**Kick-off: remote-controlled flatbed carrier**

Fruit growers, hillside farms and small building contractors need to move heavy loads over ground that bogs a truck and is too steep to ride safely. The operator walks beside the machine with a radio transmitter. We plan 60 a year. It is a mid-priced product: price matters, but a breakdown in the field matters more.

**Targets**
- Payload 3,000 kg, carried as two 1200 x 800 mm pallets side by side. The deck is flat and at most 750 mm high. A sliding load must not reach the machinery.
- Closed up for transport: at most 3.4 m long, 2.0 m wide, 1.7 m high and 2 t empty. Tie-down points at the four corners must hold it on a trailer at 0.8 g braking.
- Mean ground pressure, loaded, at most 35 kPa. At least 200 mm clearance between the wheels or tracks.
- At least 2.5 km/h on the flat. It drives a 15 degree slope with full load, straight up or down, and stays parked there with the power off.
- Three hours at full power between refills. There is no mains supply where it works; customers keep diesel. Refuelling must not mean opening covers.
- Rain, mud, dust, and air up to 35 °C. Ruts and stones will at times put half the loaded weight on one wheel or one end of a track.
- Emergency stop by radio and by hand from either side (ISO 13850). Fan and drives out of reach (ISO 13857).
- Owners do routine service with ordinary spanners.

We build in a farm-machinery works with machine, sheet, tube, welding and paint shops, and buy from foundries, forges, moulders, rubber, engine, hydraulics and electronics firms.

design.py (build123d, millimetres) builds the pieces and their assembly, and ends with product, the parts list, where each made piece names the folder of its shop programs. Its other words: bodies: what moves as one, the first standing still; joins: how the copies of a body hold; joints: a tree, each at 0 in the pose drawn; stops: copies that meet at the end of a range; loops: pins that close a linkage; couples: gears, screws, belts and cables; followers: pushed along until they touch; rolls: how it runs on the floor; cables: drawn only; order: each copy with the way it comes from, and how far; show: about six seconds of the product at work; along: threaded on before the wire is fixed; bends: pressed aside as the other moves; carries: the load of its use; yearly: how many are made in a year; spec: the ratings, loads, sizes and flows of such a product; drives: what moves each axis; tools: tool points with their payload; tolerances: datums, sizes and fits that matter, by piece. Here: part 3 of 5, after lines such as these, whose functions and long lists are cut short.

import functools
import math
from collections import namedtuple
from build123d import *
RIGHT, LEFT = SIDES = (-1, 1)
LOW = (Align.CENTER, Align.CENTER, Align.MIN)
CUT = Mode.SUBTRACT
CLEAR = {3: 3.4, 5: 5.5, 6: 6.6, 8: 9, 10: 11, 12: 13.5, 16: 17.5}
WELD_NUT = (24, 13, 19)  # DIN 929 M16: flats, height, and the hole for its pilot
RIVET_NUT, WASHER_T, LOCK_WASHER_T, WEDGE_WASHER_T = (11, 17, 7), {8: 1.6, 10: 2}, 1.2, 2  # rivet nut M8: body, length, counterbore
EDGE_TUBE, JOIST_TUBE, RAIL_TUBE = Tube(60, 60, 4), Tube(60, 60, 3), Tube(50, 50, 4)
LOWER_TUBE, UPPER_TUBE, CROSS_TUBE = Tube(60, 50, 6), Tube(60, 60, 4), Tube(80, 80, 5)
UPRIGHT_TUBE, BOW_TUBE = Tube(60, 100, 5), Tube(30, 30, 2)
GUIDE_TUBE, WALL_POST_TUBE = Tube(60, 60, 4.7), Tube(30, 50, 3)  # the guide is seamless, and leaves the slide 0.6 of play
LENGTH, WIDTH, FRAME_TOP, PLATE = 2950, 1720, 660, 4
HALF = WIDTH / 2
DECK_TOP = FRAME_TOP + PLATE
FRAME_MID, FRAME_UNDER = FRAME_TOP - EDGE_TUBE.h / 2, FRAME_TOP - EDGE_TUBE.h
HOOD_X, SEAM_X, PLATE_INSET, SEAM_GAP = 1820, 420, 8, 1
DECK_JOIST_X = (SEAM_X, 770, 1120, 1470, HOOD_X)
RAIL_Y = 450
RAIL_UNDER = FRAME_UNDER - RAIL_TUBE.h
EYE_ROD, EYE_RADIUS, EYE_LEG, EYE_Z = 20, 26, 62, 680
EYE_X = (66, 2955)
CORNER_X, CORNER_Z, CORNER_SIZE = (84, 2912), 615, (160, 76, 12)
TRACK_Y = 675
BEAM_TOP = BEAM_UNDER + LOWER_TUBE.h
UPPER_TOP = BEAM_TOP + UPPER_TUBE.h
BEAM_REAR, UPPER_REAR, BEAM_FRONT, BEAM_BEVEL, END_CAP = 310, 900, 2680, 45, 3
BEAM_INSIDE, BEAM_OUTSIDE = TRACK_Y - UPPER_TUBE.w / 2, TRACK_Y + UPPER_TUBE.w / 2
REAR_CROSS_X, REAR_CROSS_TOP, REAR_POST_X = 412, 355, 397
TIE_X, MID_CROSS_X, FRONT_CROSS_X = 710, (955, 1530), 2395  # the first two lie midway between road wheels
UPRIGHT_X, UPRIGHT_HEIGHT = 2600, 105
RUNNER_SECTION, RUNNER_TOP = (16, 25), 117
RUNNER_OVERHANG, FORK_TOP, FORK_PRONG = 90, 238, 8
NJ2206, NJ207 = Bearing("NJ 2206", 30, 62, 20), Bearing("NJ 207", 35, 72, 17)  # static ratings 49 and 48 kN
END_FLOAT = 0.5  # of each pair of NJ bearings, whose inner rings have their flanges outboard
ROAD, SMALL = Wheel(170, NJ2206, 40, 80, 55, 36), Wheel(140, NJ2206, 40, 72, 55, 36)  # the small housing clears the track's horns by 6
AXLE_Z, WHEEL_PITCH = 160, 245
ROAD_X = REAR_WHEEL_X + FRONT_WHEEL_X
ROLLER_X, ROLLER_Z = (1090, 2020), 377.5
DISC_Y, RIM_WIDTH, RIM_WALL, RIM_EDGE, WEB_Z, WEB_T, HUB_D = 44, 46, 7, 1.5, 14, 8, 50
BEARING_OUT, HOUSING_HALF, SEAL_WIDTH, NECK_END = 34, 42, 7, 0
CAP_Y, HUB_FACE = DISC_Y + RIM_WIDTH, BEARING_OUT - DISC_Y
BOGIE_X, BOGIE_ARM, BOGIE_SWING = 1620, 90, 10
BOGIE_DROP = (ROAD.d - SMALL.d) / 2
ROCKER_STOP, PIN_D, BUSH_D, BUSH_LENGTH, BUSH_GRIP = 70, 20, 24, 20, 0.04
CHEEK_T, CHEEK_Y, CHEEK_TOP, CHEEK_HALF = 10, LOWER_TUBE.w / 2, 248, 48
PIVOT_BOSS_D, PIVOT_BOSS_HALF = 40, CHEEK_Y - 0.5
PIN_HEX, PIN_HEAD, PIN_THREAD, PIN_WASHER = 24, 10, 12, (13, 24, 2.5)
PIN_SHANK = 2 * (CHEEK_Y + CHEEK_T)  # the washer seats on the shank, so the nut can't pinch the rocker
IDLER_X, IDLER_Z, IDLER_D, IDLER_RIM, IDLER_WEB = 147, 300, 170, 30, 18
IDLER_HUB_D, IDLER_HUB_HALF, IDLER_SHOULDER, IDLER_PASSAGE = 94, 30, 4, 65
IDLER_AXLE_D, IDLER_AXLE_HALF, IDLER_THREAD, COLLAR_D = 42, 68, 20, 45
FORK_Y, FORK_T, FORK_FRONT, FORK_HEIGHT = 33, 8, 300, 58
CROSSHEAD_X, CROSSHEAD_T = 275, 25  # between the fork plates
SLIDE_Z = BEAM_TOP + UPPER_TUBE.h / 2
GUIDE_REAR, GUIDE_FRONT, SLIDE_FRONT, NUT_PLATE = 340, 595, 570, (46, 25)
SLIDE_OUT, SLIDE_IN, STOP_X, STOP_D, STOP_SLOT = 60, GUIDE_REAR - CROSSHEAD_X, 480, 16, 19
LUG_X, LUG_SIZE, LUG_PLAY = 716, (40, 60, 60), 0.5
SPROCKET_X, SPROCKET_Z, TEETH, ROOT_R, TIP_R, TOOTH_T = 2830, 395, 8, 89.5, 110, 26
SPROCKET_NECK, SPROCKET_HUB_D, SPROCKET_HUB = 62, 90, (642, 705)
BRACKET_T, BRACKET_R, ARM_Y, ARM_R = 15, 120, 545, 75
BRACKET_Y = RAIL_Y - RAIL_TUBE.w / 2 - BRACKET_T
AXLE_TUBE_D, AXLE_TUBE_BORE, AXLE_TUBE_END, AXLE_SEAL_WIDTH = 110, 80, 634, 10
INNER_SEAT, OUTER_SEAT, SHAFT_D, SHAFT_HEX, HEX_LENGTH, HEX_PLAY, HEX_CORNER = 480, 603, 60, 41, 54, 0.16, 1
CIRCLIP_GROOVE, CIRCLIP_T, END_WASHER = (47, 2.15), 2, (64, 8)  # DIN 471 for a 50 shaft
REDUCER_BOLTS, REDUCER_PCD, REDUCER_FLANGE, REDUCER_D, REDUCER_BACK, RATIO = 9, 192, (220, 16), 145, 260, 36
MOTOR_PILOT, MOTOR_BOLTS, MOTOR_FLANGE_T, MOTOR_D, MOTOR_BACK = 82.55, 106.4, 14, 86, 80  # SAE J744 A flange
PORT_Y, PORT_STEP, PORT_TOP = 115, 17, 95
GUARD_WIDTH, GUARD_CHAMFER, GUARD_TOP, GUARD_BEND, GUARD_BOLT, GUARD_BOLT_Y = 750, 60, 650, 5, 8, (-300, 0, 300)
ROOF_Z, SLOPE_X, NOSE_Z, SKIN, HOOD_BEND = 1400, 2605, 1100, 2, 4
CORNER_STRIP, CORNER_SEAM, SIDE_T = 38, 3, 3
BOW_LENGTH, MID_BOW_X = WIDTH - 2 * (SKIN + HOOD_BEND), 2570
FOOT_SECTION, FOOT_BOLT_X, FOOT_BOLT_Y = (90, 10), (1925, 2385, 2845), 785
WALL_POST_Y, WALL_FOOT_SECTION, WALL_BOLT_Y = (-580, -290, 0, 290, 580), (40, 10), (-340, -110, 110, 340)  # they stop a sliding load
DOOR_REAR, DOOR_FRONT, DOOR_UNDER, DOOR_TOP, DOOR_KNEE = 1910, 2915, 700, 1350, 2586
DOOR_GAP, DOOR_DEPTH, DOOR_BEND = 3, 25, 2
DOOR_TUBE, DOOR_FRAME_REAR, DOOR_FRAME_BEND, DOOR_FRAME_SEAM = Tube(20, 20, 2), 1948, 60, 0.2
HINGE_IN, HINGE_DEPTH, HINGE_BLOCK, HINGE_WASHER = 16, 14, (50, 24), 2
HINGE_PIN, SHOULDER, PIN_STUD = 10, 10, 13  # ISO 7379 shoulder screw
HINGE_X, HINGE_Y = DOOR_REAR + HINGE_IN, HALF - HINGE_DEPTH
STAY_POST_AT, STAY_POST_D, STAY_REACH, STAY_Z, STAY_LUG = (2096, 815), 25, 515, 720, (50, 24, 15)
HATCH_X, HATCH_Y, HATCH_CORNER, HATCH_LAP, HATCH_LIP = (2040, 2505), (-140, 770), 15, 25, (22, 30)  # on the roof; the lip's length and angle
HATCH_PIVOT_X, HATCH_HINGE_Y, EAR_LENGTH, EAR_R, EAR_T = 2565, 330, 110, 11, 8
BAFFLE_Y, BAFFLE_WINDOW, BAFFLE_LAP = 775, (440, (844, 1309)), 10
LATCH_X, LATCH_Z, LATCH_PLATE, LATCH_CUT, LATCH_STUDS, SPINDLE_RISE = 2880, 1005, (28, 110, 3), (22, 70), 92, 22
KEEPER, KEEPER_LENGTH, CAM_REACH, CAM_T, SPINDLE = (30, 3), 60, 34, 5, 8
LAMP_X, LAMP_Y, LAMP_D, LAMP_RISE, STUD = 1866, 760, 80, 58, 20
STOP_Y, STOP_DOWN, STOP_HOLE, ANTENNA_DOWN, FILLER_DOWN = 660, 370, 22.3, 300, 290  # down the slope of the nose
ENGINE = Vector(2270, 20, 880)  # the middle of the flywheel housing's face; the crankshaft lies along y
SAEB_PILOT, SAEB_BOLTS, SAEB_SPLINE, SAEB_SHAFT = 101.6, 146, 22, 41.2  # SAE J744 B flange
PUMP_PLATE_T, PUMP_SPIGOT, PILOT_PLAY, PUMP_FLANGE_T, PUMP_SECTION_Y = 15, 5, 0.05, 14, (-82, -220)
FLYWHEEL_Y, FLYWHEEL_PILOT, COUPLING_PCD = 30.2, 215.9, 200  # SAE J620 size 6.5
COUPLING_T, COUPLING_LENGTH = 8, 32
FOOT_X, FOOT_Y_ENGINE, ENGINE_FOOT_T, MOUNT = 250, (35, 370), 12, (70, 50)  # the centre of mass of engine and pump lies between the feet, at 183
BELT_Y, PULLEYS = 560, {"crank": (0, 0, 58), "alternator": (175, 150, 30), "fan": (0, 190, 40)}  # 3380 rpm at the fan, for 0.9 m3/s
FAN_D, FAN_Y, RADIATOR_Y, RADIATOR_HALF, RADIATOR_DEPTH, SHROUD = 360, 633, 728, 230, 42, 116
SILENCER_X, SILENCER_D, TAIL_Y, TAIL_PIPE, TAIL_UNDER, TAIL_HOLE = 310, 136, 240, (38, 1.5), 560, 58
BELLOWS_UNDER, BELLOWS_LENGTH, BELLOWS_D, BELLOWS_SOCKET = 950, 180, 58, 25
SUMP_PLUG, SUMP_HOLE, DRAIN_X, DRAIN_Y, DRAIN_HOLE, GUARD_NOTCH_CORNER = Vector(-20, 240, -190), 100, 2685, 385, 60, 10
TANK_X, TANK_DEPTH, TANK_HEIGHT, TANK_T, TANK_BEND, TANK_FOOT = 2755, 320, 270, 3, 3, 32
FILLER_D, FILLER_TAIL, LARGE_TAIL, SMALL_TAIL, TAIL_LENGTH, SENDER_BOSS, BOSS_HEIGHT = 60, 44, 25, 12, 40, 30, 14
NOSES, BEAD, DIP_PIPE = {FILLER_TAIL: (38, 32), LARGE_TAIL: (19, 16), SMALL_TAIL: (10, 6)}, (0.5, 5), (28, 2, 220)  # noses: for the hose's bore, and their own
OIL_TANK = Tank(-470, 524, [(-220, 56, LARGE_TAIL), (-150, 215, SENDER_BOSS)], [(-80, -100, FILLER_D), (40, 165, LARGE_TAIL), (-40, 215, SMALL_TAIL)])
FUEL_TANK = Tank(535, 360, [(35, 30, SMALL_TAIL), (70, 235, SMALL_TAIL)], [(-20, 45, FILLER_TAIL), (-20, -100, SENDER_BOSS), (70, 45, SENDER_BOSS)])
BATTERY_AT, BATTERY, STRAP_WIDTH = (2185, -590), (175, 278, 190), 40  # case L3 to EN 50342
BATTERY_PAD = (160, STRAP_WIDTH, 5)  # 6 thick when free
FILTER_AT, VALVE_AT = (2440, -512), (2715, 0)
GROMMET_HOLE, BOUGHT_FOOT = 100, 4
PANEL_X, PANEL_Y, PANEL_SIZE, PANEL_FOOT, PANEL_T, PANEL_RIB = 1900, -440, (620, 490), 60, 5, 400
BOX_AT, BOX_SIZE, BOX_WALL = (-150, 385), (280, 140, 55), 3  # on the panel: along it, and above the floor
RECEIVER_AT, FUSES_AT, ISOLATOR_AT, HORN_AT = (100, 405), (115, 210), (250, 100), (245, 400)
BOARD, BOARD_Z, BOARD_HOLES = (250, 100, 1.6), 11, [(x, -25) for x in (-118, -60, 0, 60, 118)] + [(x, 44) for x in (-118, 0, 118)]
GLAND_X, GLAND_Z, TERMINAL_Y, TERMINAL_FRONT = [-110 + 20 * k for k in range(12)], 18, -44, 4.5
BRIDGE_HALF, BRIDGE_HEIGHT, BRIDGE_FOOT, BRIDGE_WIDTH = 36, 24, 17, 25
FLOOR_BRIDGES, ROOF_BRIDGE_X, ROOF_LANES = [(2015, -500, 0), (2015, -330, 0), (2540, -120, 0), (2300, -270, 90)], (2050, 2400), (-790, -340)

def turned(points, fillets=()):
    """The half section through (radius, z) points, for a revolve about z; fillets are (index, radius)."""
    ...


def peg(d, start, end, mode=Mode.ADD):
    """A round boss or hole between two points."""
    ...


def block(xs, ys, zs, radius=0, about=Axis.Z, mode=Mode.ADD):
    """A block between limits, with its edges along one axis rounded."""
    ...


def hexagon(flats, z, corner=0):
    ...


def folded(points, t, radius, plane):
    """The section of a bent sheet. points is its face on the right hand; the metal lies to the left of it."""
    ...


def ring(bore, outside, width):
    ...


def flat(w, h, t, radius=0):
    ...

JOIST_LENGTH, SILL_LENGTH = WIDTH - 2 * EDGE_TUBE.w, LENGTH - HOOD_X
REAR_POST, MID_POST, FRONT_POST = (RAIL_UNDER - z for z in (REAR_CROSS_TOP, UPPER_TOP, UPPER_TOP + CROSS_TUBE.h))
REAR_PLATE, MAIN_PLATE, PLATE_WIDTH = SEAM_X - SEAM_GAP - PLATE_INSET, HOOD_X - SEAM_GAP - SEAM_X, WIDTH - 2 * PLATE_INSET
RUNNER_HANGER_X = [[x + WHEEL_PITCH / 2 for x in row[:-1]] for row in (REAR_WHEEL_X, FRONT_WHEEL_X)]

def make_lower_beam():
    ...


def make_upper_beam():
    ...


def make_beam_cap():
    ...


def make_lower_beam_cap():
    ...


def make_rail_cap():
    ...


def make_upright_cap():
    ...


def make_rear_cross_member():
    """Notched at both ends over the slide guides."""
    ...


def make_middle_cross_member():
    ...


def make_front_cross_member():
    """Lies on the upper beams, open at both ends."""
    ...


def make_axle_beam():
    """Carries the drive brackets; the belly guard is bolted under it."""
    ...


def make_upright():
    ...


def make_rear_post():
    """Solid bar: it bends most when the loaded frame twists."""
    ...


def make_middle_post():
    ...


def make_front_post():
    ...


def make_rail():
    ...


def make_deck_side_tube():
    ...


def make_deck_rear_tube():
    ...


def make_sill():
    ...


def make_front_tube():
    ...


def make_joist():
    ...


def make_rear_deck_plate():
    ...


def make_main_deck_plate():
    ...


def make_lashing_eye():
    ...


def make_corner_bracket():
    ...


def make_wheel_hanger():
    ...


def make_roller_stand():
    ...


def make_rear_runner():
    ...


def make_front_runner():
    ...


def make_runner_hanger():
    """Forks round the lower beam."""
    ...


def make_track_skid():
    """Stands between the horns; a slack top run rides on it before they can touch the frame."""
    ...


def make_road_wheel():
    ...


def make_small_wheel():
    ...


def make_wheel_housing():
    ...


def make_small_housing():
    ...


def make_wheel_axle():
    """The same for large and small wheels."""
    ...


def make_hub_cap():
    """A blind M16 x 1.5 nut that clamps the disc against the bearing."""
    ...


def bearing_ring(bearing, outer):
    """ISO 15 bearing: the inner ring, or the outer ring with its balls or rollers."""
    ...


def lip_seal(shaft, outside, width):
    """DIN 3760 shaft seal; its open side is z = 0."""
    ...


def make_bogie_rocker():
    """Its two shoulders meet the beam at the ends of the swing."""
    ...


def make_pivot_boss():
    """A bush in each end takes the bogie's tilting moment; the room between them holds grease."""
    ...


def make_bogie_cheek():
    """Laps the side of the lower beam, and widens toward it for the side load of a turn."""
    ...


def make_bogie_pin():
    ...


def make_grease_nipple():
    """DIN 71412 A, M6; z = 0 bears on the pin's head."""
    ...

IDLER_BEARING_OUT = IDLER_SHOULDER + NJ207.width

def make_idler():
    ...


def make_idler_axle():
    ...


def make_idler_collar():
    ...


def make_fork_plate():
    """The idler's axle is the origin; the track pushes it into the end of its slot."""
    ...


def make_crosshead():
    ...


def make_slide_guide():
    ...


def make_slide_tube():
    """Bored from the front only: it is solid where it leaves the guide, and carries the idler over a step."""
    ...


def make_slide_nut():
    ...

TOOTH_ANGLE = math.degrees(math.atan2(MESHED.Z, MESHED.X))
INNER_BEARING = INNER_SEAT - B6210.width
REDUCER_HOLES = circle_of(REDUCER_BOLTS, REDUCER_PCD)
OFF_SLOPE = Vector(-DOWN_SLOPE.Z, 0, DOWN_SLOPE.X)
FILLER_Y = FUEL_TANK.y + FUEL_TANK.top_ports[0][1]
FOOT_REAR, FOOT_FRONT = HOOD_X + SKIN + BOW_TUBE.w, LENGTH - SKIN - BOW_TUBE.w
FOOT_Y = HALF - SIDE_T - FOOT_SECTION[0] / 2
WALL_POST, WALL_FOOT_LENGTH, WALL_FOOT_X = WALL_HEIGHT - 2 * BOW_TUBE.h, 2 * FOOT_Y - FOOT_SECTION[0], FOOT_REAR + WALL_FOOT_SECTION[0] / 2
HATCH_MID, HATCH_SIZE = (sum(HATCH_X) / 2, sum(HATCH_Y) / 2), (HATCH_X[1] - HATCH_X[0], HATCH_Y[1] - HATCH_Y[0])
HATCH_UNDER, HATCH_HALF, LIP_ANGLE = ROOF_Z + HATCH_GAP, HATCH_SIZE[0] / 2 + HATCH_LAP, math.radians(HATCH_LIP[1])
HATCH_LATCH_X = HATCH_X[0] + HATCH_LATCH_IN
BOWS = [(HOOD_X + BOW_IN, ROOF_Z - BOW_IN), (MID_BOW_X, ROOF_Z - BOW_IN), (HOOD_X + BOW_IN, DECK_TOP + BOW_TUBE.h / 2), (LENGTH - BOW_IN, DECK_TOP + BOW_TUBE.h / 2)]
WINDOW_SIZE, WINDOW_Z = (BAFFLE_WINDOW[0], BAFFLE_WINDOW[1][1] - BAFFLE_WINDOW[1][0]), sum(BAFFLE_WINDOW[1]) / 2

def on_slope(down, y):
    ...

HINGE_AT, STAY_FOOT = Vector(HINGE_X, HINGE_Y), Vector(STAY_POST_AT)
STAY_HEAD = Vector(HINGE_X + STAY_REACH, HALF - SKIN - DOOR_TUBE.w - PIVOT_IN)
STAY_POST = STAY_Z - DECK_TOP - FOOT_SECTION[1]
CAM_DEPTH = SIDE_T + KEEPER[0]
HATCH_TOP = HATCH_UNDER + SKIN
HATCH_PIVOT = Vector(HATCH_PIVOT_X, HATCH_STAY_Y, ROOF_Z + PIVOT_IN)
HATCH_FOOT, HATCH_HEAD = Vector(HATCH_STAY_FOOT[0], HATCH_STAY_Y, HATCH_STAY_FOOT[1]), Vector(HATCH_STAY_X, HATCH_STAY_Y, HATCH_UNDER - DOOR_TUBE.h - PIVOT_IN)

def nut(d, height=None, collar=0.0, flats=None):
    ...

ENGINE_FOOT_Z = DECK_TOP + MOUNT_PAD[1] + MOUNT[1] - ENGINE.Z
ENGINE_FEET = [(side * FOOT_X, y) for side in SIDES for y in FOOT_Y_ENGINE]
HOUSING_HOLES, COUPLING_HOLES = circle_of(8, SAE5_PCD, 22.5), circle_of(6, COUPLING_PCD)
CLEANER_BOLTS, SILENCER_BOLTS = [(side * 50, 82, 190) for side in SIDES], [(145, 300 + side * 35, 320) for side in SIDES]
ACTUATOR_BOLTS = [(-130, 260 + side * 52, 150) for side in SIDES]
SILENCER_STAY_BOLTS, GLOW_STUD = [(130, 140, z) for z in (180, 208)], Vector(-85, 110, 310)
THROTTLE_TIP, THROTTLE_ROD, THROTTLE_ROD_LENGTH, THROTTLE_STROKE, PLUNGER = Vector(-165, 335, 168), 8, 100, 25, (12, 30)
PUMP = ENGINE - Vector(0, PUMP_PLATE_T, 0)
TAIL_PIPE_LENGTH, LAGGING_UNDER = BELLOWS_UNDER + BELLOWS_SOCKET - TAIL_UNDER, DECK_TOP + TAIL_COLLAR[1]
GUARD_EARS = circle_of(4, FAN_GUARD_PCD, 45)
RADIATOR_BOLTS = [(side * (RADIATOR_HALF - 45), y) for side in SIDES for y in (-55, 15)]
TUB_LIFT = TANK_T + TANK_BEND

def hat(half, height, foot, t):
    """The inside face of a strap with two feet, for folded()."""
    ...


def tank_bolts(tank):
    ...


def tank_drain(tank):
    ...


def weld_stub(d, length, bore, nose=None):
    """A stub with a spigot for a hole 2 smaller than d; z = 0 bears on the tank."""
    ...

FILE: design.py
def make_filler_cap():
    r = FILLER_D / 2
    with BuildPart() as piece:
        revolve(turned([(0, 0), (r, 0), (r, -16), (r + 6, -16), (r + 6, 8), (r + 2, 12), (0, 12)]))
    return piece.part


def make_sender_boss():
    return weld_stub(SENDER_BOSS, BOSS_HEIGHT, 20)


def screw_plug():
    """M20 x 1.5, with its sealing ring."""
    with BuildPart() as piece:
        peg(20, (0, 0, -BOSS_HEIGHT), (0, 0, 0))
        peg(25, (0, 0, 0), (0, 0, 4))
        extrude(hexagon(19, 4), amount=8)
    return piece.part


def make_fuel_sender():
    with BuildPart() as piece:
        peg(16, (0, 0, -260), (0, 0, 0))
        peg(20, (0, 0, -BOSS_HEIGHT), (0, 0, 0))
        extrude(hexagon(27, 0), amount=10)
        peg(14, (0, 0, 10), (0, 0, 26))
    return piece.part


def make_fuel_breather():
    """Lets the air out while the tank is filled; its float shuts it when fuel reaches it"""
    with BuildPart() as piece:
        peg(20, (0, 0, -BOSS_HEIGHT), (0, 0, 0))
        extrude(hexagon(27, 0), amount=10)
        peg(26, (0, 0, 10), (0, 0, 45))
    return piece.part


FILTER_BOLTS, VALVE_BOLTS = [(-62, side * 30) for side in SIDES], [(0, side * 52) for side in SIDES]
SUCTION_Z = TUB_LIFT + OIL_TANK.wall_ports[0][1]


def make_suction_filter():
    with BuildPart() as piece:
        block((-75, 30), (-45, 45), (0, BOUGHT_FOOT), 8)
        block((-25, 25), (-30, 30), (2, 30))
        peg(92, (0, -62, SUCTION_Z), (0, 62, SUCTION_Z))
        peg(NOSES[LARGE_TAIL][0], (0, -90, SUCTION_Z), (0, 90, SUCTION_Z))
        peg(16, (0, 30, SUCTION_Z), (0, 30, 135))  # temperature sender
        peg(14, (0, -45, SUCTION_Z), (0, -45, 118))  # shut-off cock
        block((-8, 70), (-52, -38), (118, 122), 6)
        for x, y in FILTER_BOLTS:
            peg(CLEAR[8], (x, y, 0), (x, y, BOUGHT_FOOT), CUT)
    return piece.part


def make_brake_valve():
    with BuildPart() as piece:
        block((-35, 35), (-64, 64), (0, BOUGHT_FOOT), 8)
        block((-35, 35), (-38, 38), (2, 60), 4)
        peg(36, (-12, 0, 60), (-12, 0, 115))
        peg(17, (-55, 0, 30), (-30, 0, 30))  # from the charge pump
        peg(NOSES[SMALL_TAIL][0], (30, 0, 30), (55, 0, 30))  # to the tank
        for side in SIDES:
            peg(17, (20, side * 22, 55), (20, side * 22, 80))
        for x, y in VALVE_BOLTS:
            peg(CLEAR[8], (x, y, 0), (x, y, BOUGHT_FOOT), CUT)
    return piece.part


def make_grommet():
    r = GROMMET_HOLE / 2
    with BuildPart() as piece:
        revolve(turned([(r - 5, -PLATE - 3), (r + 1, -PLATE - 3), (r + 3, -PLATE), (r, -PLATE), (r, 0), (r + 5, 0), (r + 5, 3), (r - 5, 3)]))
    return piece.part


# ---------------------------------------------------------------- battery and controls

STRAP_PROFILE = hat(BATTERY[0] / 2 + TANK_T + 0.3, BATTERY[2] + BATTERY_PAD[2] + 2 * TANK_T, TANK_FOOT, TANK_T)
BRIDGE_PROFILE = hat(BRIDGE_HALF, BRIDGE_HEIGHT, BRIDGE_FOOT, TANK_T)
TRAY_HALF = BATTERY[1] / 2 + TANK_T + 0.3
TRAY_PROFILE = [(-TRAY_HALF, 30), (-TRAY_HALF, 0), (TRAY_HALF, 0), (TRAY_HALF, 30)]
STRAP_BOLTS = [(side * (STRAP_PROFILE[-1][0] - 14), 0) for side in SIDES]
POSTS = [(-55, side * 105, BATTERY[2] + 18) for side in SIDES]
PANEL_PROFILE = [(0, PANEL_SIZE[1]), (0, 0), (PANEL_FOOT, 0)]
PANEL_BOLTS = [(PANEL_FOOT - 20, y) for y in (-270, 0, 270)]
BOX_EARS = [(a * 128, b * (BOX_SIZE[1] / 2 + 9)) for a in SIDES for b in SIDES]
BOX_POSTS = [(a * (BOX_SIZE[0] / 2 - 7), b * (BOX_SIZE[1] / 2 - 7)) for a in SIDES for b in SIDES]
DEVICE_EARS = {RECEIVER_AT: 68, FUSES_AT: 84, ISOLATOR_AT: 38, HORN_AT: 44}
PANEL_SCREWS = [(BOX_AT[0] + x, BOX_AT[1] + y) for x, y in BOX_EARS] + [(u + side * ear, v) for (u, v), ear in DEVICE_EARS.items() for side in SIDES]


def make_battery():
    w, length, h = BATTERY
    with BuildPart() as piece:
        Box(w, length, h, align=LOW)
        fillet(piece.edges(), 4)
        for x, y, z in POSTS:
            peg(18, (x, y, h), (x, y, z))
    return piece.part


def make_battery_tray():
    with BuildPart() as piece:
        extrude(folded(TRAY_PROFILE, TANK_T, TANK_BEND, Plane.YZ), amount=BATTERY[0] / 2, both=True)
    return piece.part


def make_battery_strap():
    with BuildPart() as piece:
        extrude(folded(STRAP_PROFILE, TANK_T, TANK_BEND, Plane.XZ), amount=STRAP_WIDTH / 2, both=True)
        for x, y in STRAP_BOLTS:
            peg(CLEAR[8] + 1, (x, y, 0), (x, y, TANK_T), CUT)
    return piece.part


def make_electrics_panel():
    with BuildPart() as piece:
        extrude(folded(PANEL_PROFILE, PANEL_T, GUARD_BEND, Plane.XZ), amount=PANEL_SIZE[0] / 2, both=True)
        for x, y in PANEL_BOLTS:
            peg(CLEAR[8], (x, y, 0), (x, y, PANEL_T), CUT)
        for y, z in PANEL_SCREWS:
            peg(5, (0, y, z), (PANEL_T, y, z), CUT)
    return piece.part


def make_panel_rib():
    toe, clip = PANEL_FOOT - PANEL_T, GUARD_BEND + 3
    with BuildPart() as piece:
        with BuildSketch():
            Polygon((clip, 0), (toe, 0), (toe, 20), (12, PANEL_RIB), (0, PANEL_RIB), (0, clip), align=None)
        extrude(amount=PANEL_T / 2, both=True)
    return piece.part


def make_cable_bridge():
    """The cables pass under it and are tied to it."""
    with BuildPart() as piece:
        extrude(folded(BRIDGE_PROFILE, TANK_T, TANK_BEND, Plane.XZ), amount=BRIDGE_WIDTH / 2, both=True)
    return piece.part


def make_control_box():
    """z = 0 lies on the panel; the glands point down, to -y."""
    w, h, depth = BOX_SIZE
    with BuildPart() as piece:
        block((-w / 2, w / 2), (-h / 2, h / 2), (0, depth), 6)
        block((-w / 2 + BOX_WALL, w / 2 - BOX_WALL), (-h / 2 + BOX_WALL, h / 2 - BOX_WALL), (BOX_WALL, depth), 3, mode=CUT)
        for x, y in BOX_EARS:
            block((x - 6, x + 6), (y - 10, y + 10), (0, BOUGHT_FOOT))
            peg(CLEAR[5], (x, y, 0), (x, y, BOUGHT_FOOT), CUT)
        for x, y in BOX_POSTS:
            peg(11, (x, y, 1), (x, y, depth))
            peg(5, (x, y, depth - 12), (x, y, depth), CUT)
        for x, y in BOARD_HOLES:
            peg(7, (x, y, 1), (x, y, BOARD_Z))
            peg(3, (x, y, BOARD_Z - 7), (x, y, BOARD_Z), CUT)
        for x in GLAND_X:
            peg(12.2, (x, -h / 2, GLAND_Z), (x, -h / 2 + BOX_WALL, GLAND_Z), CUT)
    return piece.part


def make_control_lid():
    with BuildPart() as piece:
        add(flat(*BOX_SIZE[:2], BOUGHT_FOOT, radius=6))
        for x, y in BOX_POSTS:
            peg(CLEAR[5], (x, y, 0), (x, y, BOUGHT_FOOT), CUT)
    return piece.part


def make_gland():
    with BuildPart() as piece:
        peg(12, (0, 0, -8), (0, 0, 0))
        extrude(hexagon(15, 0), amount=3.5)
        revolve(turned([(0, 3), (6, 3), (6, 5.5), (8.3, 5.5), (8.3, 17), (6, 22), (0, 22)]))
        peg(6.5, (0, 0, -8), (0, 0, 22), CUT)
    return piece.part


def make_controller_board():
    with BuildPart() as piece:
        add(flat(*BOARD))
        for x, y in BOARD_HOLES:
            peg(3.2, (x, y, 0), (x, y, BOARD[2]), CUT)
    return piece.part


def device(at, w, h, depth, radius, plugs):
    """A bought unit with two ears; z = 0 lies on the panel, and each plug is (diameter, root, mouth)."""
    ear = DEVICE_EARS[at]
    with BuildPart() as piece:
        block((-ear - 7, ear + 7), (-10, 10), (0, BOUGHT_FOOT))
        block((-w / 2, w / 2), (-h / 2, h / 2), (0, depth), radius)
        for plug in plugs:
            peg(*plug)
        for side in SIDES:
            peg(CLEAR[5], (side * ear, 0, 0), (side * ear, 0, BOUGHT_FOOT), CUT)
    return piece.part


RECEIVER_PLUGS = [(16, (-30, -40, 20), (-30, -58, 20)), (9, (0, 40, 20), (0, 56, 20))]
FUSE_PLUGS = [(14, (x, -45, 30), (x, -62, 30)) for x in (-55, -30, 0, 30, 55)] + [(14, (x, 45, 30), (x, 62, 30)) for x in (0, 30, 47, 64)]
FUSE_PLUGS += [(14, (x, y, 55), (x, y, 75)) for x, y in ((55, -25), (25, 15))]
ISOLATOR_PLUGS = [(10, (side * 15, -12, 45), (side * 15, -12, 68)) for side in SIDES] + [(12, (0, 16, 45), (0, 16, 80))]
HORN_PLUGS = [(10, (0, -30, 22), (0, -48, 22))]


def make_receiver():
    return device(RECEIVER_AT, 120, 90, 40, 8, RECEIVER_PLUGS)


def make_fuse_box():
    return device(FUSES_AT, 150, 100, 60, 8, FUSE_PLUGS)


def make_isolator():
    return device(ISOLATOR_AT, 60, 60, 50, 14, ISOLATOR_PLUGS)


def make_horn():
    return device(HORN_AT, 72, 72, 45, 35, HORN_PLUGS)


FLOOR_BOLTS = {
    "radiator": [(ENGINE.X + x, RADIATOR_Y + y, BOUGHT_FOOT) for x, y in RADIATOR_BOLTS],
    "tanks": [(TANK_X + x, tank.y + y, TANK_T + WASHER_T[8]) for tank in (OIL_TANK, FUEL_TANK) for x, y in tank_bolts(tank)],
    "filter": [(FILTER_AT[0] + x, FILTER_AT[1] + y, BOUGHT_FOOT) for x, y in FILTER_BOLTS],
    "valve": [(VALVE_AT[0] + x, VALVE_AT[1] + y, BOUGHT_FOOT) for x, y in VALVE_BOLTS],
    "strap": [(BATTERY_AT[0] + x, BATTERY_AT[1] + y, TANK_T + WASHER_T[8]) for x, y in STRAP_BOLTS],
    "panel": [(PANEL_X + x, PANEL_Y + y, PANEL_T) for x, y in PANEL_BOLTS],
}
HOOD_BOLTS = [(x, side * FOOT_BOLT_Y) for side in SIDES for x in FOOT_BOLT_X] + [(WALL_FOOT_X, y) for y in WALL_BOLT_Y]
FLOOR_NUTS = [(x, y) for group in FLOOR_BOLTS.values() for x, y, _ in group]
FLOOR_HOLES = [(SPROCKET_X - HOOD_X, side * PORT_Y, GROMMET_HOLE) for side in SIDES] + [(ENGINE.X + SILENCER_X - HOOD_X, ENGINE.Y + TAIL_Y, TAIL_HOLE)]
FLOOR_HOLES += [(ENGINE.X + SUMP_PLUG.X - HOOD_X, ENGINE.Y + SUMP_PLUG.Y, SUMP_HOLE)] + [(DRAIN_X - HOOD_X, side * DRAIN_Y, DRAIN_HOLE) for side in SIDES]
FLOOR_HOLES += [(x - HOOD_X, y, CLEAR[10] + 2) for x, y in HOOD_BOLTS] + [(x - HOOD_X, y, RIVET_NUT[0]) for x, y in FLOOR_NUTS]


def make_engine_floor():
    with BuildPart() as piece:
        with BuildSketch():
            Rectangle(SILL_LENGTH, PLATE_WIDTH, align=(Align.MIN, Align.CENTER))
            for x, y, d in FLOOR_HOLES:
                with Locations((x, y)):
                    Circle(d / 2, mode=CUT)
        extrude(amount=PLATE)
    return piece.part


# ---------------------------------------------------------------- where the copies lie: the right side first, then the left

def crosswise(x, z, length, y=0.0):
    """A tube along y, centred on y."""
    return Pos(x, y - length / 2, z) * Rot(0, 0, 90)


def standing(x, y, z):
    return Pos(x, y, z) * Rot(0, -90, 0)


def across(x, y, z, way=-1):
    """The piece's z points along y that way, and its y up."""
    return Plane((x, y, z), x_dir=(-way, 0, 0), z_dir=(0, way, 0)).location


def ahead(x, y, z):
    """The piece's z points forward, and its y up."""
    return Plane((x, y, z), x_dir=(0, 1, 0), z_dir=(1, 0, 0)).location


def handed(side):
    """Turns a tube over for the left side."""
    return Rot(180 * (side == LEFT), 0, 0)


def pairs(stations, y):
    """A piece on each side of a track's middle plane, facing away from it."""
    return [across(x, side * TRACK_Y + way * y, z, way) for x, side, z in stations for way in SIDES]


def centred(stations):
    return [across(x, side * TRACK_Y, z) for x, side, z in stations]


def on_drive(y, turning=False, inward=False):
    """On both sprocket axes, y from the machine's middle plane."""
    return [across(SPROCKET_X, side * y, SPROCKET_Z, side) * Rot(0, 0, -side * TOOTH_ANGLE * turning) * Rot(180 * inward, 0, 0) for side in SIDES]


def on_floor(x, y, lift=0.0):
    return Pos(x, y, DECK_TOP + lift)


def on_panel(at, out=0.0):
    return ahead(PANEL_X + PANEL_T + out, PANEL_Y + at[0], DECK_TOP + at[1])


def on_nose(down, y):
    return Plane(on_slope(down, y), x_dir=(0, 1, 0), z_dir=OFF_SLOPE).location


def on_crank(y, name="crank", way=1):
    x, z, _ = PULLEYS[name]
    return across(ENGINE.X + x, ENGINE.Y + y, ENGINE.Z + z, way)


def on_latch(depth, rise=0.0):
    """In both doors, and in the hatch."""
    in_hatch = Plane((HATCH_LATCH_X, HATCH_MID[1] + rise, HATCH_TOP - depth), x_dir=(-1, 0, 0), z_dir=(0, 0, -1)).location
    return [across(LATCH_X, side * (HALF - depth), LATCH_Z + rise, -side) for side in SIDES] + [in_hatch]


def on_stay(point):
    """At that eye of both stays, x along the stay."""
    way = STAY_HEAD - STAY_FOOT
    return [Plane((point.X, side * point.Y, STAY_Z), x_dir=(way.X, side * way.Y, 0)).location for side in SIDES]


def on_hatch_stay(point):
    return [Plane(point, x_dir=HATCH_HEAD - HATCH_FOOT, z_dir=(0, 1, 0)).location]


def on_hatch_hinge(out, facing_out=False):
    """On the hinge's axis, that far outboard of the middle of each block."""
    return [across(HATCH_PIVOT.X, HATCH_MID[1] + side * (HATCH_HINGE_Y + out), HATCH_PIVOT.Z, side if facing_out else -1) for side in SIDES]


def on_guard(out):
    return [Pos(UPRIGHT_X, y, UPPER_TOP - out) * FLIP for y in GUARD_BOLT_Y] + [ahead(LENGTH + out, y, FRAME_MID) for y in GUARD_BOLT_Y]


def tank_ports(d):
    """The places of the stubs of that size, the oil tank's first."""
    places = []
    for tank in (OIL_TANK, FUEL_TANK):
        places += [on_floor(TANK_X - TANK_DEPTH / 2, tank.y + y, TUB_LIFT + z) * Rot(0, -90, 0) for y, z, size in tank.wall_ports if size == d]
        places += [on_floor(TANK_X, tank.y, TUB_LIFT) * Pos(*tank_drain(tank)) * FLIP] * (d == SENDER_BOSS)
        places += [on_floor(TANK_X + x, tank.y + y, TUB_LIFT + TANK_HEIGHT) for x, y, size in tank.top_ports if size == d]
    return places


ROADS = [(x, side, AXLE_Z) for side in SIDES for x in ROAD_X]
BOGIES = [(BOGIE_X, side, AXLE_Z) for side in SIDES]
ROLLERS = [(x, side, ROLLER_Z) for side in SIDES for x in ROLLER_X]
SMALLS = [(BOGIE_X + way * BOGIE_ARM, side, AXLE_Z - BOGIE_DROP) for side in SIDES for way in SIDES] + ROLLERS
IDLERS = [(IDLER_X, side, IDLER_Z) for side in SIDES]
FLIP = Rot(180, 0, 0)
HOOD = Pos(HOOD_X, 0, DECK_TOP)
BOX = on_panel(BOX_AT)

FILLER = on_nose(FILLER_DOWN, FILLER_Y)
CROSS_Z = UPPER_TOP + CROSS_TUBE.h / 2
SEAL_Y = HOUSING_HALF - SEAL_WIDTH - 0.5
TAIL = Pos(ENGINE.X + SILENCER_X, ENGINE.Y + TAIL_Y)
EXHAUST_SEATS = [Pos(ENGINE + at) for at in SILENCER_BOLTS] + [ahead(*(ENGINE + at)) for at in SILENCER_STAY_BOLTS]
SIGHT, OIL_DRAIN, FUEL_DRAIN, SENDER, BREATHER = (place * Pos(0, 0, BOSS_HEIGHT) for place in tank_ports(SENDER_BOSS))
HINGE_SEATS = [(DOOR_UNDER - HINGE_WASHER, 1), (DOOR_TOP + HINGE_WASHER, -1)]

PLACES = {
    "Lower beam": [Pos(BEAM_REAR, s * TRACK_Y, BEAM_TOP - LOWER_TUBE.h / 2) for s in SIDES],
    "Upper beam": [Pos(UPPER_REAR, s * TRACK_Y, SLIDE_Z) for s in SIDES],
    "Beam cap": [ahead(x, s * TRACK_Y, SLIDE_Z) for s in SIDES for x in (UPPER_REAR - END_CAP, BEAM_FRONT)],
    "Lower beam cap": [ahead(BEAM_FRONT, s * TRACK_Y, BEAM_TOP - LOWER_TUBE.h / 2) for s in SIDES],
    "Rail cap": [ahead(LENGTH, s * RAIL_Y, RAIL_UNDER + RAIL_TUBE.h / 2) for s in SIDES],
    "Upright cap": [Pos(UPRIGHT_X, s * TRACK_Y, UPPER_TOP + UPRIGHT_HEIGHT) * Rot(0, 0, 90) for s in SIDES],
    "Rear cross member": [crosswise(REAR_CROSS_X, REAR_CROSS_TOP - CROSS_TUBE.h / 2, 2 * BEAM_OUTSIDE)],
    "Middle cross member": [crosswise(x, UPPER_TOP - CROSS_TUBE.h / 2, 2 * BEAM_INSIDE) for x in (*MID_CROSS_X, TIE_X)],
    "Front cross member": [crosswise(FRONT_CROSS_X, CROSS_Z, 2 * BEAM_OUTSIDE)],
    "Axle beam": [crosswise(UPRIGHT_X, CROSS_Z, 2 * BEAM_INSIDE)],
    "Upright": [standing(UPRIGHT_X, s * TRACK_Y, UPPER_TOP) for s in SIDES],
    "Rear post": [standing(REAR_POST_X, s * RAIL_Y, RAIL_UNDER - REAR_POST) for s in SIDES],
    "Middle post": [standing(x, s * RAIL_Y, RAIL_UNDER - MID_POST) for s in SIDES for x in MID_CROSS_X],
    "Front post": [standing(FRONT_CROSS_X, s * RAIL_Y, RAIL_UNDER - FRONT_POST) for s in SIDES],
    "Rail": [Pos(0, s * RAIL_Y, RAIL_UNDER + RAIL_TUBE.h / 2) for s in SIDES],
    "Deck side tube": [Pos(0, s * (HALF - EDGE_TUBE.w / 2), FRAME_MID) * handed(s) for s in SIDES],
    "Deck rear tube": [crosswise(EDGE_TUBE.w / 2, FRAME_MID, WIDTH) * FLIP],
    "Sill": [Pos(HOOD_X, s * (HALF - EDGE_TUBE.w / 2), FRAME_MID) * handed(s) for s in SIDES],
    "Front tube": [crosswise(LENGTH - EDGE_TUBE.w / 2, FRAME_MID, WIDTH)],
    "Joist": [crosswise(x, FRAME_MID, JOIST_LENGTH) for x in (*DECK_JOIST_X, ENGINE.X - FOOT_X, ENGINE.X + FOOT_X)],
    "Rear deck plate": [Pos(PLATE_INSET + REAR_PLATE / 2, 0, FRAME_TOP)],
    "Main deck plate": [Pos(SEAM_X + MAIN_PLATE / 2, 0, FRAME_TOP)],
    "Engine floor": [Pos(HOOD_X, 0, FRAME_TOP)],
    "Lashing eye": [across(x, s * (HALF + CORNER_SIZE[2] + EYE_ROD / 2), EYE_Z) for x in EYE_X for s in SIDES],
    "Corner bracket": [across(x, s * HALF, CORNER_Z, s) for x in CORNER_X for s in SIDES],
    "Wheel hanger": centred(ROADS),
    "Roller stand": [place * FLIP for place in centred(ROLLERS)],
    "Rear runner": [Pos(RUNNER_HANGER_X[0][0] - RUNNER_OVERHANG, s * TRACK_Y, RUNNER_TOP - RUNNER_SECTION[1] / 2) for s in SIDES],
    "Front runner": [Pos(RUNNER_HANGER_X[1][0] - RUNNER_OVERHANG, s * TRACK_Y, RUNNER_TOP - RUNNER_SECTION[1] / 2) for s in SIDES],
    "Runner hanger": [ahead(x, s * TRACK_Y, RUNNER_TOP) for s in SIDES for row in RUNNER_HANGER_X for x in row],
    "Track skid": [across(x, s * TRACK_Y, z) for x, z in ((REAR_CROSS_X, REAR_CROSS_TOP), (UPRIGHT_X, UPPER_TOP + UPRIGHT_HEIGHT + END_CAP)) for s in SIDES],
    "Wheel housing": centred(ROADS),
    "Wheel axle": centred(ROADS + SMALLS),
    "Wheel bearing outer ring": pairs(ROADS, BEARING_OUT - NJ2206.width - END_FLOAT / 2),
    "Wheel bearing inner ring": pairs(ROADS, BEARING_OUT - NJ2206.width),
    "Wheel seal": pairs(ROADS, SEAL_Y),
    "Road wheel": [place * Rot(0, 0, 5 + 23 * k) for k, place in enumerate(pairs(ROADS, DISC_Y))],
    "Small housing": centred(SMALLS),
    "Small bearing outer ring": pairs(SMALLS, BEARING_OUT - NJ2206.width - END_FLOAT / 2),
    "Small bearing inner ring": pairs(SMALLS, BEARING_OUT - NJ2206.width),
    "Small seal": pairs(SMALLS, SEAL_Y),
    "Small wheel": [place * Rot(0, 0, 23 * k) for k, place in enumerate(pairs(SMALLS, DISC_Y))],
    "Hub cap": pairs(ROADS + SMALLS, CAP_Y),
    "Bogie rocker": centred(BOGIES),
    "Pivot boss": centred(BOGIES),
    "Bogie bush": pairs(BOGIES, PIVOT_BOSS_HALF - BUSH_LENGTH),
    "Bogie cheek": pairs(BOGIES, CHEEK_Y + CHEEK_T / 2),
    "Bogie pin": [across(BOGIE_X, s * (TRACK_Y + CHEEK_Y + CHEEK_T), AXLE_Z, -s) for s in SIDES],
    "Grease nipple": [across(BOGIE_X, s * (TRACK_Y + CHEEK_Y + CHEEK_T + PIN_HEAD), AXLE_Z, s) for s in SIDES],
    "Bogie washer": [across(BOGIE_X, s * (TRACK_Y + CHEEK_Y + CHEEK_T - PIN_SHANK), AXLE_Z, -s) for s in SIDES],
    "Bogie nut": [across(BOGIE_X, s * (TRACK_Y + CHEEK_Y + CHEEK_T - PIN_SHANK - PIN_WASHER[2]), AXLE_Z, -s) for s in SIDES],
    "Idler": centred(IDLERS),
    "Idler axle": centred(IDLERS),
    "Idler bearing outer ring": pairs(IDLERS, IDLER_SHOULDER - END_FLOAT / 2),
    "Idler bearing inner ring": pairs(IDLERS, IDLER_SHOULDER),
    "Idler seal": pairs(IDLERS, IDLER_BEARING_OUT + 1),
    "Idler collar": pairs(IDLERS, IDLER_BEARING_OUT),
    "Idler nut": pairs(IDLERS, FORK_Y + FORK_T),
    "Fork plate": [across(IDLER_X, s * TRACK_Y + way * (FORK_Y + FORK_T / 2), IDLER_Z) for s in SIDES for way in SIDES],
    "Crosshead": [ahead(CROSSHEAD_X - CROSSHEAD_T, s * TRACK_Y, SLIDE_Z) for s in SIDES],
    "Slide tube": [Pos(CROSSHEAD_X, s * TRACK_Y, SLIDE_Z) * handed(s) for s in SIDES],
    "Slide nut": [ahead(SLIDE_FRONT, s * TRACK_Y, SLIDE_Z) for s in SIDES],
    "Slide guide": [Pos(GUIDE_REAR, s * TRACK_Y, SLIDE_Z) * handed(s) for s in SIDES],
    "Slide stop nut": [across(STOP_X, s * BEAM_INSIDE, SLIDE_Z, -s) for s in SIDES],
    "Slide stop screw": [across(STOP_X, s * (BEAM_INSIDE - WELD_NUT[1]), SLIDE_Z, -s) for s in SIDES],
    "Tension lug": [Pos(LUG_X, s * TRACK_Y, SLIDE_Z) for s in SIDES],
    "Tension screw": [ahead(LUG_X, s * TRACK_Y, SLIDE_Z) for s in SIDES],
    "Lock nut": [ahead(LUG_X + LUG_SIZE[0], s * TRACK_Y, SLIDE_Z) for s in SIDES],
    "Track": [Pos(0, s * TRACK_Y, 0) for s in SIDES],
    "Drive bracket": [across(SPROCKET_X, s * (BRACKET_Y + BRACKET_T / 2), SPROCKET_Z) for s in SIDES],
    "Axle arm": [across(SPROCKET_X, s * ARM_Y, SPROCKET_Z) for s in SIDES],
    "Axle tube": on_drive(BRACKET_Y),
    "Half shaft": on_drive(BRACKET_Y, turning=True),
    "Shaft bearing outer ring": on_drive(INNER_BEARING),
    "Shaft bearing inner ring": on_drive(INNER_BEARING),
    "Sprocket bearing outer ring": on_drive(OUTER_SEAT),
    "Sprocket bearing inner ring": on_drive(OUTER_SEAT),
    "Circlip": on_drive(INNER_BEARING - CIRCLIP_T),
    "Shaft seal": on_drive(AXLE_TUBE_END - AXLE_SEAL_WIDTH),
    "Sprocket": on_drive(TRACK_Y, turning=True),
    "End washer": on_drive(SPROCKET_HUB[1]),
    "Sprocket bolt, thread lock": on_drive(SPROCKET_HUB[1] + END_WASHER[1]),
    "Reducer case": [across(SPROCKET_X, s * BRACKET_Y, SPROCKET_Z, s) * Rot(0, 0, 180 * (s == LEFT)) for s in SIDES],
    "Reducer output": on_drive(BRACKET_Y, turning=True),
    "Reducer input": on_drive(BRACKET_Y),
    "Reducer screw": [across(SPROCKET_X + x, s * (BRACKET_Y - REDUCER_FLANGE[1]), SPROCKET_Z + z, -s) for s in SIDES for x, z in REDUCER_HOLES],
    "Travel motor": on_drive(REDUCER_BACK),
    "Motor rotor": on_drive(REDUCER_BACK),
    "Motor screw": [across(SPROCKET_X + way * MOTOR_BOLTS / 2, s * (REDUCER_BACK - MOTOR_FLANGE_T), SPROCKET_Z, -s) for s in SIDES for way in SIDES],
    "Belly guard": [Pos(LENGTH, 0, UPPER_TOP)],
    "Rivet nut": on_guard(0),
    "Guard washer": on_guard(PLATE),
    "Guard bolt, thread lock": on_guard(PLATE + WASHER_T[8]),
    "Rear wall": [HOOD],
    "Wall post": [standing(HOOD_X + SKIN + WALL_POST_TUBE.h / 2, y, DECK_TOP + BOW_TUBE.h) for y in WALL_POST_Y],
    "Wall foot": [crosswise(WALL_FOOT_X, DECK_TOP + WALL_FOOT_SECTION[1] / 2, WALL_FOOT_LENGTH)],
    "Wall seam": [HOOD],
    "Roof": [HOOD],
    "Hatch": [Pos(*HATCH_MID, HATCH_UNDER)],
    "Hatch frame": [Pos(*HATCH_MID, HATCH_UNDER - DOOR_TUBE.h / 2) * Rot(0, 0, 180)],
    "Hatch seal": [Pos(*HATCH_MID, ROOF_Z)],
    "Hatch ear": on_hatch_hinge((HINGE_BLOCK[1] + SHOULDER) / 2),
    "Hatch keeper": [Pos(HATCH_X[0] - 1 - KEEPER[1], HATCH_MID[1] + SPINDLE_RISE, HATCH_TOP - CAM_DEPTH) * Rot(0, 0, -90)],
    "Stay hanger": [across(*(HATCH_FOOT - (0, STAY_LUG[2] / 2, 0)))],
    "Hatch stay cylinder": on_hatch_stay(HATCH_FOOT),
    "Hatch stay rod": on_hatch_stay(HATCH_HEAD),
    "Air baffle": [across(HOOD_X, BAFFLE_Y + SKIN, DECK_TOP)],
    "Side frame": [across(HOOD_X, s * (HALF - SIDE_T / 2), DECK_TOP) for s in SIDES],
    "Bow": [crosswise(x, z, BOW_LENGTH) for x, z in BOWS],
    "Foot bar": [on_floor(FOOT_REAR, s * FOOT_Y, FOOT_SECTION[1] / 2) * handed(s) for s in SIDES],
    "Housing washer": [on_floor(x, y, -PLATE) * FLIP for x, y in HOOD_BOLTS],
    "Housing bolt, thread lock": [on_floor(x, y, -PLATE - WASHER_T[10]) * FLIP for x, y in HOOD_BOLTS],
    "Right door": [across(HOOD_X, -HALF, DECK_TOP)],
    "Left door": [across(HOOD_X, HALF, DECK_TOP)],
    "Door frame": [across(HOOD_X, s * (HALF - SKIN - DOOR_TUBE.w / 2), DECK_TOP) for s in SIDES],
    "Stay lug": [Pos(STAY_HEAD.X, s * STAY_HEAD.Y, STAY_Z - STAY_LUG[2] / 2) * handed(s) for s in SIDES] + [across(*(HATCH_HEAD - (0, STAY_LUG[2] / 2, 0))) * FLIP],
    "Stay post": [Pos(STAY_FOOT.X, s * STAY_FOOT.Y, STAY_Z - STAY_POST) for s in SIDES],
    "Stay cylinder": on_stay(STAY_FOOT),
    "Stay rod": on_stay(STAY_HEAD),
    "Stay screw": on_stay(STAY_FOOT) + on_stay(STAY_HEAD) + on_hatch_stay(HATCH_FOOT) + on_hatch_stay(HATCH_HEAD),
    "Door pad": [across(DOOR_FRONT - SKIN - DOOR_TUBE.w / 2, s * (HALF - SKIN - DOOR_TUBE.w), LATCH_Z + 8, -s) * Rot(0, 0, 90) for s in SIDES],
    "Hinge block": [Pos(HINGE_X, s * HINGE_Y, z - way * HINGE_BLOCK[1] / 2) * handed(s) for s in SIDES for z, way in HINGE_SEATS] + on_hatch_hinge(0),
    "Hinge screw": [Pos(HINGE_X, s * HINGE_Y, z) * Rot(90 - 90 * way, 0, 0) for s in SIDES for z, way in HINGE_SEATS] + on_hatch_hinge(HINGE_BLOCK[1] / 2, facing_out=True),
    "Hinge washer": [Pos(HINGE_X, s * HINGE_Y, HINGE_SEATS[0][0]) for s in SIDES],
    "Keeper": [Plane((DOOR_FRONT + DOOR_GAP + 1 + KEEPER[1], s * (HALF - CAM_DEPTH), LATCH_Z + SPINDLE_RISE), x_dir=(0, 0, -s), z_dir=(0, s, 0)).location for s in SIDES],
    "Latch body": on_latch(0),
    "Latch handle": on_latch(0, SPINDLE_RISE),
    "Latch nut": [place * Pos(0, way * LATCH_STUDS / 2, 0) for place in on_latch(SKIN) for way in SIDES],
    "Latch cam": [place * Rot(0, 0, turn) for turn, place in zip((180, 0, 0), on_latch(CAM_DEPTH, SPINDLE_RISE))],
    "Cam washer": on_latch(CAM_DEPTH + CAM_T, SPINDLE_RISE),
    "Cam screw": on_latch(CAM_DEPTH + CAM_T + 1.2, SPINDLE_RISE),
    "Work lamp": [Pos(LAMP_X, s * LAMP_Y, ROOF_Z) for s in SIDES],
    "Antenna": [on_nose(ANTENNA_DOWN, 0)],
    "Stud nut": [Pos(LAMP_X, s * LAMP_Y, ROOF_Z - SKIN) * FLIP for s in SIDES] + [on_nose(ANTENNA_DOWN, 0) * Pos(0, 0, -SKIN) * FLIP],
    "Stop button": [on_nose(STOP_DOWN, s * STOP_Y) for s in SIDES],
    "Button nut": [on_nose(STOP_DOWN, s * STOP_Y) * Pos(0, 0, -SKIN) * FLIP for s in SIDES],
    "Mount pad": [on_floor(ENGINE.X + x, ENGINE.Y + y) for x, y in ENGINE_FEET],
    "Engine mount": [Pos(ENGINE + (x, y, ENGINE_FOOT_Z - MOUNT[1])) for x, y in ENGINE_FEET],
    "Mount nut": [Pos(ENGINE + (x, y, ENGINE_FOOT_Z + ENGINE_FOOT_T)) for x, y in ENGINE_FEET],
    "Engine": [Pos(ENGINE)],
    "Crankshaft": [on_crank(0)],
    "Fan": [on_crank(0, "fan")],
    "Alternator pulley": [on_crank(0, "alternator")],
    "Fan belt": [Pos(ENGINE + (0, BELT_Y, 0))],
    "Coupling": [on_crank(FLYWHEEL_Y) * FLIP],
    "Coupling screw": [on_crank(FLYWHEEL_Y - COUPLING_T) * Pos(x, y) * FLIP for x, y in COUPLING_HOLES],
    "Pump plate": [on_crank(0)],
    "Plate screw": [on_crank(-PUMP_PLATE_T) * Pos(x, y) * FLIP for x, y in HOUSING_HOLES],
    "Pump": [Pos(PUMP)],
    "Pump shaft": [on_crank(-PUMP_PLATE_T)],
    "Pump screw": [on_crank(-PUMP_PLATE_T - PUMP_FLANGE_T) * Pos(way * SAEB_BOLTS / 2, 0) * FLIP for way in SIDES],
    "Air cleaner": [Pos(ENGINE)],
    "Silencer": [Pos(ENGINE)],
    "Tail pipe": [TAIL * Pos(0, 0, TAIL_UNDER)],
    "Tail collar": [TAIL * Pos(0, 0, DECK_TOP)],
    "Exhaust bellows": [TAIL * Pos(0, 0, BELLOWS_UNDER)],
    "Exhaust lagging": [TAIL * Pos(0, 0, LAGGING_UNDER)],
    "Exhaust elbow": [TAIL * Pos(0, 0, TAIL_UNDER)],
    "Exhaust washer": [place * Pos(0, 0, BOUGHT_FOOT) for place in EXHAUST_SEATS],
    "Exhaust bolt": [place * Pos(0, 0, BOUGHT_FOOT + WEDGE_WASHER_T) for place in EXHAUST_SEATS],
    "Throttle actuator": [Pos(ENGINE)],
    "Governor plunger": [Pos(ENGINE + THROTTLE_TIP)],
    "Throttle rod": [Pos(ENGINE + THROTTLE_TIP)],
    "Engine bolt, thread lock": [Pos(ENGINE + at + (0, 0, BOUGHT_FOOT)) for at in CLEANER_BOLTS] + [Pos(ENGINE + at - (BOUGHT_FOOT, 0, 0)) * Rot(0, -90, 0) for at in ACTUATOR_BOLTS],
    "Radiator": [on_floor(ENGINE.X, RADIATOR_Y)],
    "Radiator seal": [across(ENGINE.X, BAFFLE_Y, WINDOW_Z)],
    "Fan guard": [on_crank(RADIATOR_Y - SHROUD - ENGINE.Y, "fan", -1) * Rot(0, 0, turn) for turn in (0, 180)],
    "Spring lock washer": [on_crank(RADIATOR_Y - SHROUD - SKIN - ENGINE.Y, "fan", -1) * Pos(x, y) for x, y in GUARD_EARS],
    "Fan guard screw": [on_crank(RADIATOR_Y - SHROUD - SKIN - LOCK_WASHER_T - ENGINE.Y, "fan", -1) * Pos(x, y) for x, y in GUARD_EARS],
    "Oil tank tub": [on_floor(TANK_X, OIL_TANK.y, TUB_LIFT)],
    "Oil tank cover": [on_floor(TANK_X, OIL_TANK.y)],
    "Fuel tank tub": [on_floor(TANK_X, FUEL_TANK.y, TUB_LIFT)],
    "Fuel tank cover": [on_floor(TANK_X, FUEL_TANK.y)],
    "Filler neck": tank_ports(FILLER_D),
    "Fuel filler": [FILLER],
    "Filler cap": [place * Pos(0, 0, TAIL_LENGTH) for place in (*tank_ports(FILLER_D), FILLER)],
    "Filler hose tail": tank_ports(FILLER_TAIL),
    "Large hose tail": tank_ports(LARGE_TAIL),
    "Small hose tail": tank_ports(SMALL_TAIL),
    "Sender boss": tank_ports(SENDER_BOSS),
    "Dip pipe": [tank_ports(LARGE_TAIL)[1] * Pos(0, 0, -TANK_T - DIP_PIPE[2])],
    "Fuel sender": [SENDER],
    "Fuel breather": [BREATHER],
    "Sight glass": [SIGHT],
    "Drain plug": [OIL_DRAIN, FUEL_DRAIN, Pos(ENGINE + SUMP_PLUG) * FLIP],
    "Suction filter": [on_floor(*FILTER_AT)],
    "Brake valve": [on_floor(*VALVE_AT)],
    "Grommet": [on_floor(SPROCKET_X, s * PORT_Y) for s in SIDES],
    "Battery tray": [on_floor(*BATTERY_AT)],
    "Battery": [on_floor(*BATTERY_AT, TANK_T)],
    "Battery pad": [on_floor(*BATTERY_AT, TANK_T + BATTERY[2])],
    "Battery strap": [on_floor(*BATTERY_AT)],
    "Floor nut": [on_floor(x, y) for x, y in FLOOR_NUTS],
    "Floor washer": [on_floor(x, y, TANK_T) for x, y, _ in FLOOR_BOLTS["tanks"] + FLOOR_BOLTS["strap"]],
    "Cable bridge": [on_floor(x, y) * Rot(0, 0, turn) for x, y, turn in FLOOR_BRIDGES] + [Pos(x, y, ROOF_Z - SKIN) * FLIP * Rot(0, 0, 90) for x in ROOF_BRIDGE_X for y in ROOF_LANES],
    "Floor bolt, thread lock": [on_floor(*at) for group in FLOOR_BOLTS.values() for at in group],
    "Electrics panel": [on_floor(PANEL_X, PANEL_Y)],
    "Panel rib": [across(PANEL_X + PANEL_T, PANEL_Y + s * (PANEL_SIZE[0] - PANEL_T) / 2, DECK_TOP + PANEL_T) for s in SIDES],
    "Control box": [BOX],
    "Control box lid": [BOX * Pos(0, 0, BOX_SIZE[2])],
    "Cable gland": [BOX * Pos(x, -BOX_SIZE[1] / 2, GLAND_Z) * Rot(90, 0, 0) for x in GLAND_X],
    "Gland nut": [BOX * Pos(x, BOX_WALL - BOX_SIZE[1] / 2, GLAND_Z) * Rot(-90, 0, 0) for x in GLAND_X],
    "Controller board": [BOX * Pos(0, 0, BOARD_Z)],
    "Board screw": [BOX * Pos(x, y, BOARD_Z + BOARD[2]) for x, y in BOARD_HOLES],
    "Lid screw": [BOX * Pos(x, y, BOX_SIZE[2] + BOUGHT_FOOT) for x, y in BOX_POSTS],
    "Panel washer": [on_panel(at, BOUGHT_FOOT) for at in PANEL_SCREWS],
    "Panel screw": [on_panel(at, BOUGHT_FOOT + LOCK_WASHER_T) for at in PANEL_SCREWS],
    "Radio receiver": [on_panel(RECEIVER_AT)],
    "Fuse box": [on_panel(FUSES_AT)],
    "Battery isolator": [on_panel(ISOLATOR_AT)],
    "Horn": [on_panel(HORN_AT)],
}


def copies(piece, name):
    return [place * piece for place in PLACES[name]]


if __name__ == "__main__":
    assembly = Compound(children=[
        *copies(make_lower_beam(), "Lower beam"),  # Lower beam
        *copies(make_upper_beam(), "Upper beam"),  # Upper beam
        *copies(make_beam_cap(), "Beam cap"),  # Beam cap
        *copies(make_lower_beam_cap(), "Lower beam cap"),  # Lower beam cap
        *copies(make_rail_cap(), "Rail cap"),  # Rail cap
        *copies(make_upright_cap(), "Upright cap"),  # Upright cap
        *copies(make_rear_cross_member(), "Rear cross member"),  # Rear cross member
        *copies(make_middle_cross_member(), "Middle cross member"),  # Middle cross member
        *copies(make_front_cross_member(), "Front cross member"),  # Front cross member
        *copies(make_axle_beam(), "Axle beam"),  # Axle beam
        *copies(make_upright(), "Upright"),  # Upright
        *copies(make_rear_post(), "Rear post"),  # Rear post
        *copies(make_middle_post(), "Middle post"),  # Middle post
        *copies(make_front_post(), "Front post"),  # Front post
        *copies(make_rail(), "Rail"),  # Rail
        *copies(make_deck_side_tube(), "Deck side tube"),  # Deck side tube
        *copies(make_deck_rear_tube(), "Deck rear tube"),  # Deck rear tube
        *copies(make_sill(), "Sill"),  # Sill
        *copies(make_front_tube(), "Front tube"),  # Front tube
        *copies(make_joist(), "Joist"),  # Joist
        *copies(make_rear_deck_plate(), "Rear deck plate"),  # Rear deck plate
        *copies(make_main_deck_plate(), "Main deck plate"),  # Main deck plate
        *copies(make_engine_floor(), "Engine floor"),  # Engine floor
        *copies(make_lashing_eye(), "Lashing eye"),  # Lashing eye
        *copies(make_corner_bracket(), "Corner bracket"),  # Corner bracket
        *copies(make_wheel_hanger(), "Wheel hanger"),  # Wheel hanger
        *copies(make_roller_stand(), "Roller stand"),  # Roller stand
        *copies(make_rear_runner(), "Rear runner"),  # Rear runner
        *copies(make_front_runner(), "Front runner"),  # Front runner
        *copies(make_runner_hanger(), "Runner hanger"),  # Runner hanger
        *copies(make_track_skid(), "Track skid"),  # Track skid
        *copies(make_wheel_housing(), "Wheel housing"),  # Wheel housing
        *copies(make_wheel_axle(), "Wheel axle"),  # Wheel axle
        *copies(bearing_ring(NJ2206, outer=True), "Wheel bearing outer ring"),  # Wheel bearing outer ring
        *copies(bearing_ring(NJ2206, outer=False), "Wheel bearing inner ring"),  # Wheel bearing inner ring
        *copies(lip_seal(ROAD.neck, NJ2206.outside, SEAL_WIDTH), "Wheel seal"),  # Wheel seal
        *copies(make_road_wheel(), "Road wheel"),  # Road wheel
        *copies(make_small_housing(), "Small housing"),  # Small housing
        *copies(bearing_ring(NJ2206, outer=True), "Small bearing outer ring"),  # Small bearing outer ring
        *copies(bearing_ring(NJ2206, outer=False), "Small bearing inner ring"),  # Small bearing inner ring
        *copies(lip_seal(SMALL.neck, NJ2206.outside, SEAL_WIDTH), "Small seal"),  # Small seal
        *copies(make_small_wheel(), "Small wheel"),  # Small wheel
        *copies(make_hub_cap(), "Hub cap"),  # Hub cap
        *copies(make_bogie_rocker(), "Bogie rocker"),  # Bogie rocker
        *copies(make_pivot_boss(), "Pivot boss"),  # Pivot boss
        *copies(ring(PIN_D + 0.02, BUSH_D + BUSH_GRIP, BUSH_LENGTH), "Bogie bush"),  # Bogie bush
        *copies(make_bogie_cheek(), "Bogie cheek"),  # Bogie cheek
        *copies(make_bogie_pin(), "Bogie pin"),  # Bogie pin
        *copies(make_grease_nipple(), "Grease nipple"),  # Grease nipple
        *copies(ring(*PIN_WASHER), "Bogie washer"),  # Bogie washer
        *copies(nut(PIN_THREAD, collar=3.6), "Bogie nut"),  # Bogie nut
        *copies(make_idler(), "Idler"),  # Idler
        *copies(make_idler_axle(), "Idler axle"),  # Idler axle
        *copies(bearing_ring(NJ207, outer=True), "Idler bearing outer ring"),  # Idler bearing outer ring
        *copies(bearing_ring(NJ207, outer=False), "Idler bearing inner ring"),  # Idler bearing inner ring
        *copies(lip_seal(COLLAR_D, NJ207.outside, SEAL_WIDTH), "Idler seal"),  # Idler seal
        *copies(make_idler_collar(), "Idler collar"),  # Idler collar
        *copies(nut(IDLER_THREAD, collar=6), "Idler nut"),  # Idler nut
        *copies(make_fork_plate(), "Fork plate"),  # Fork plate
        *copies(make_crosshead(), "Crosshead"),  # Crosshead
        *copies(make_slide_tube(), "Slide tube"),  # Slide tube
        *copies(make_slide_nut(), "Slide nut"),  # Slide nut
        *copies(make_slide_guide(), "Slide guide"),  # Slide guide
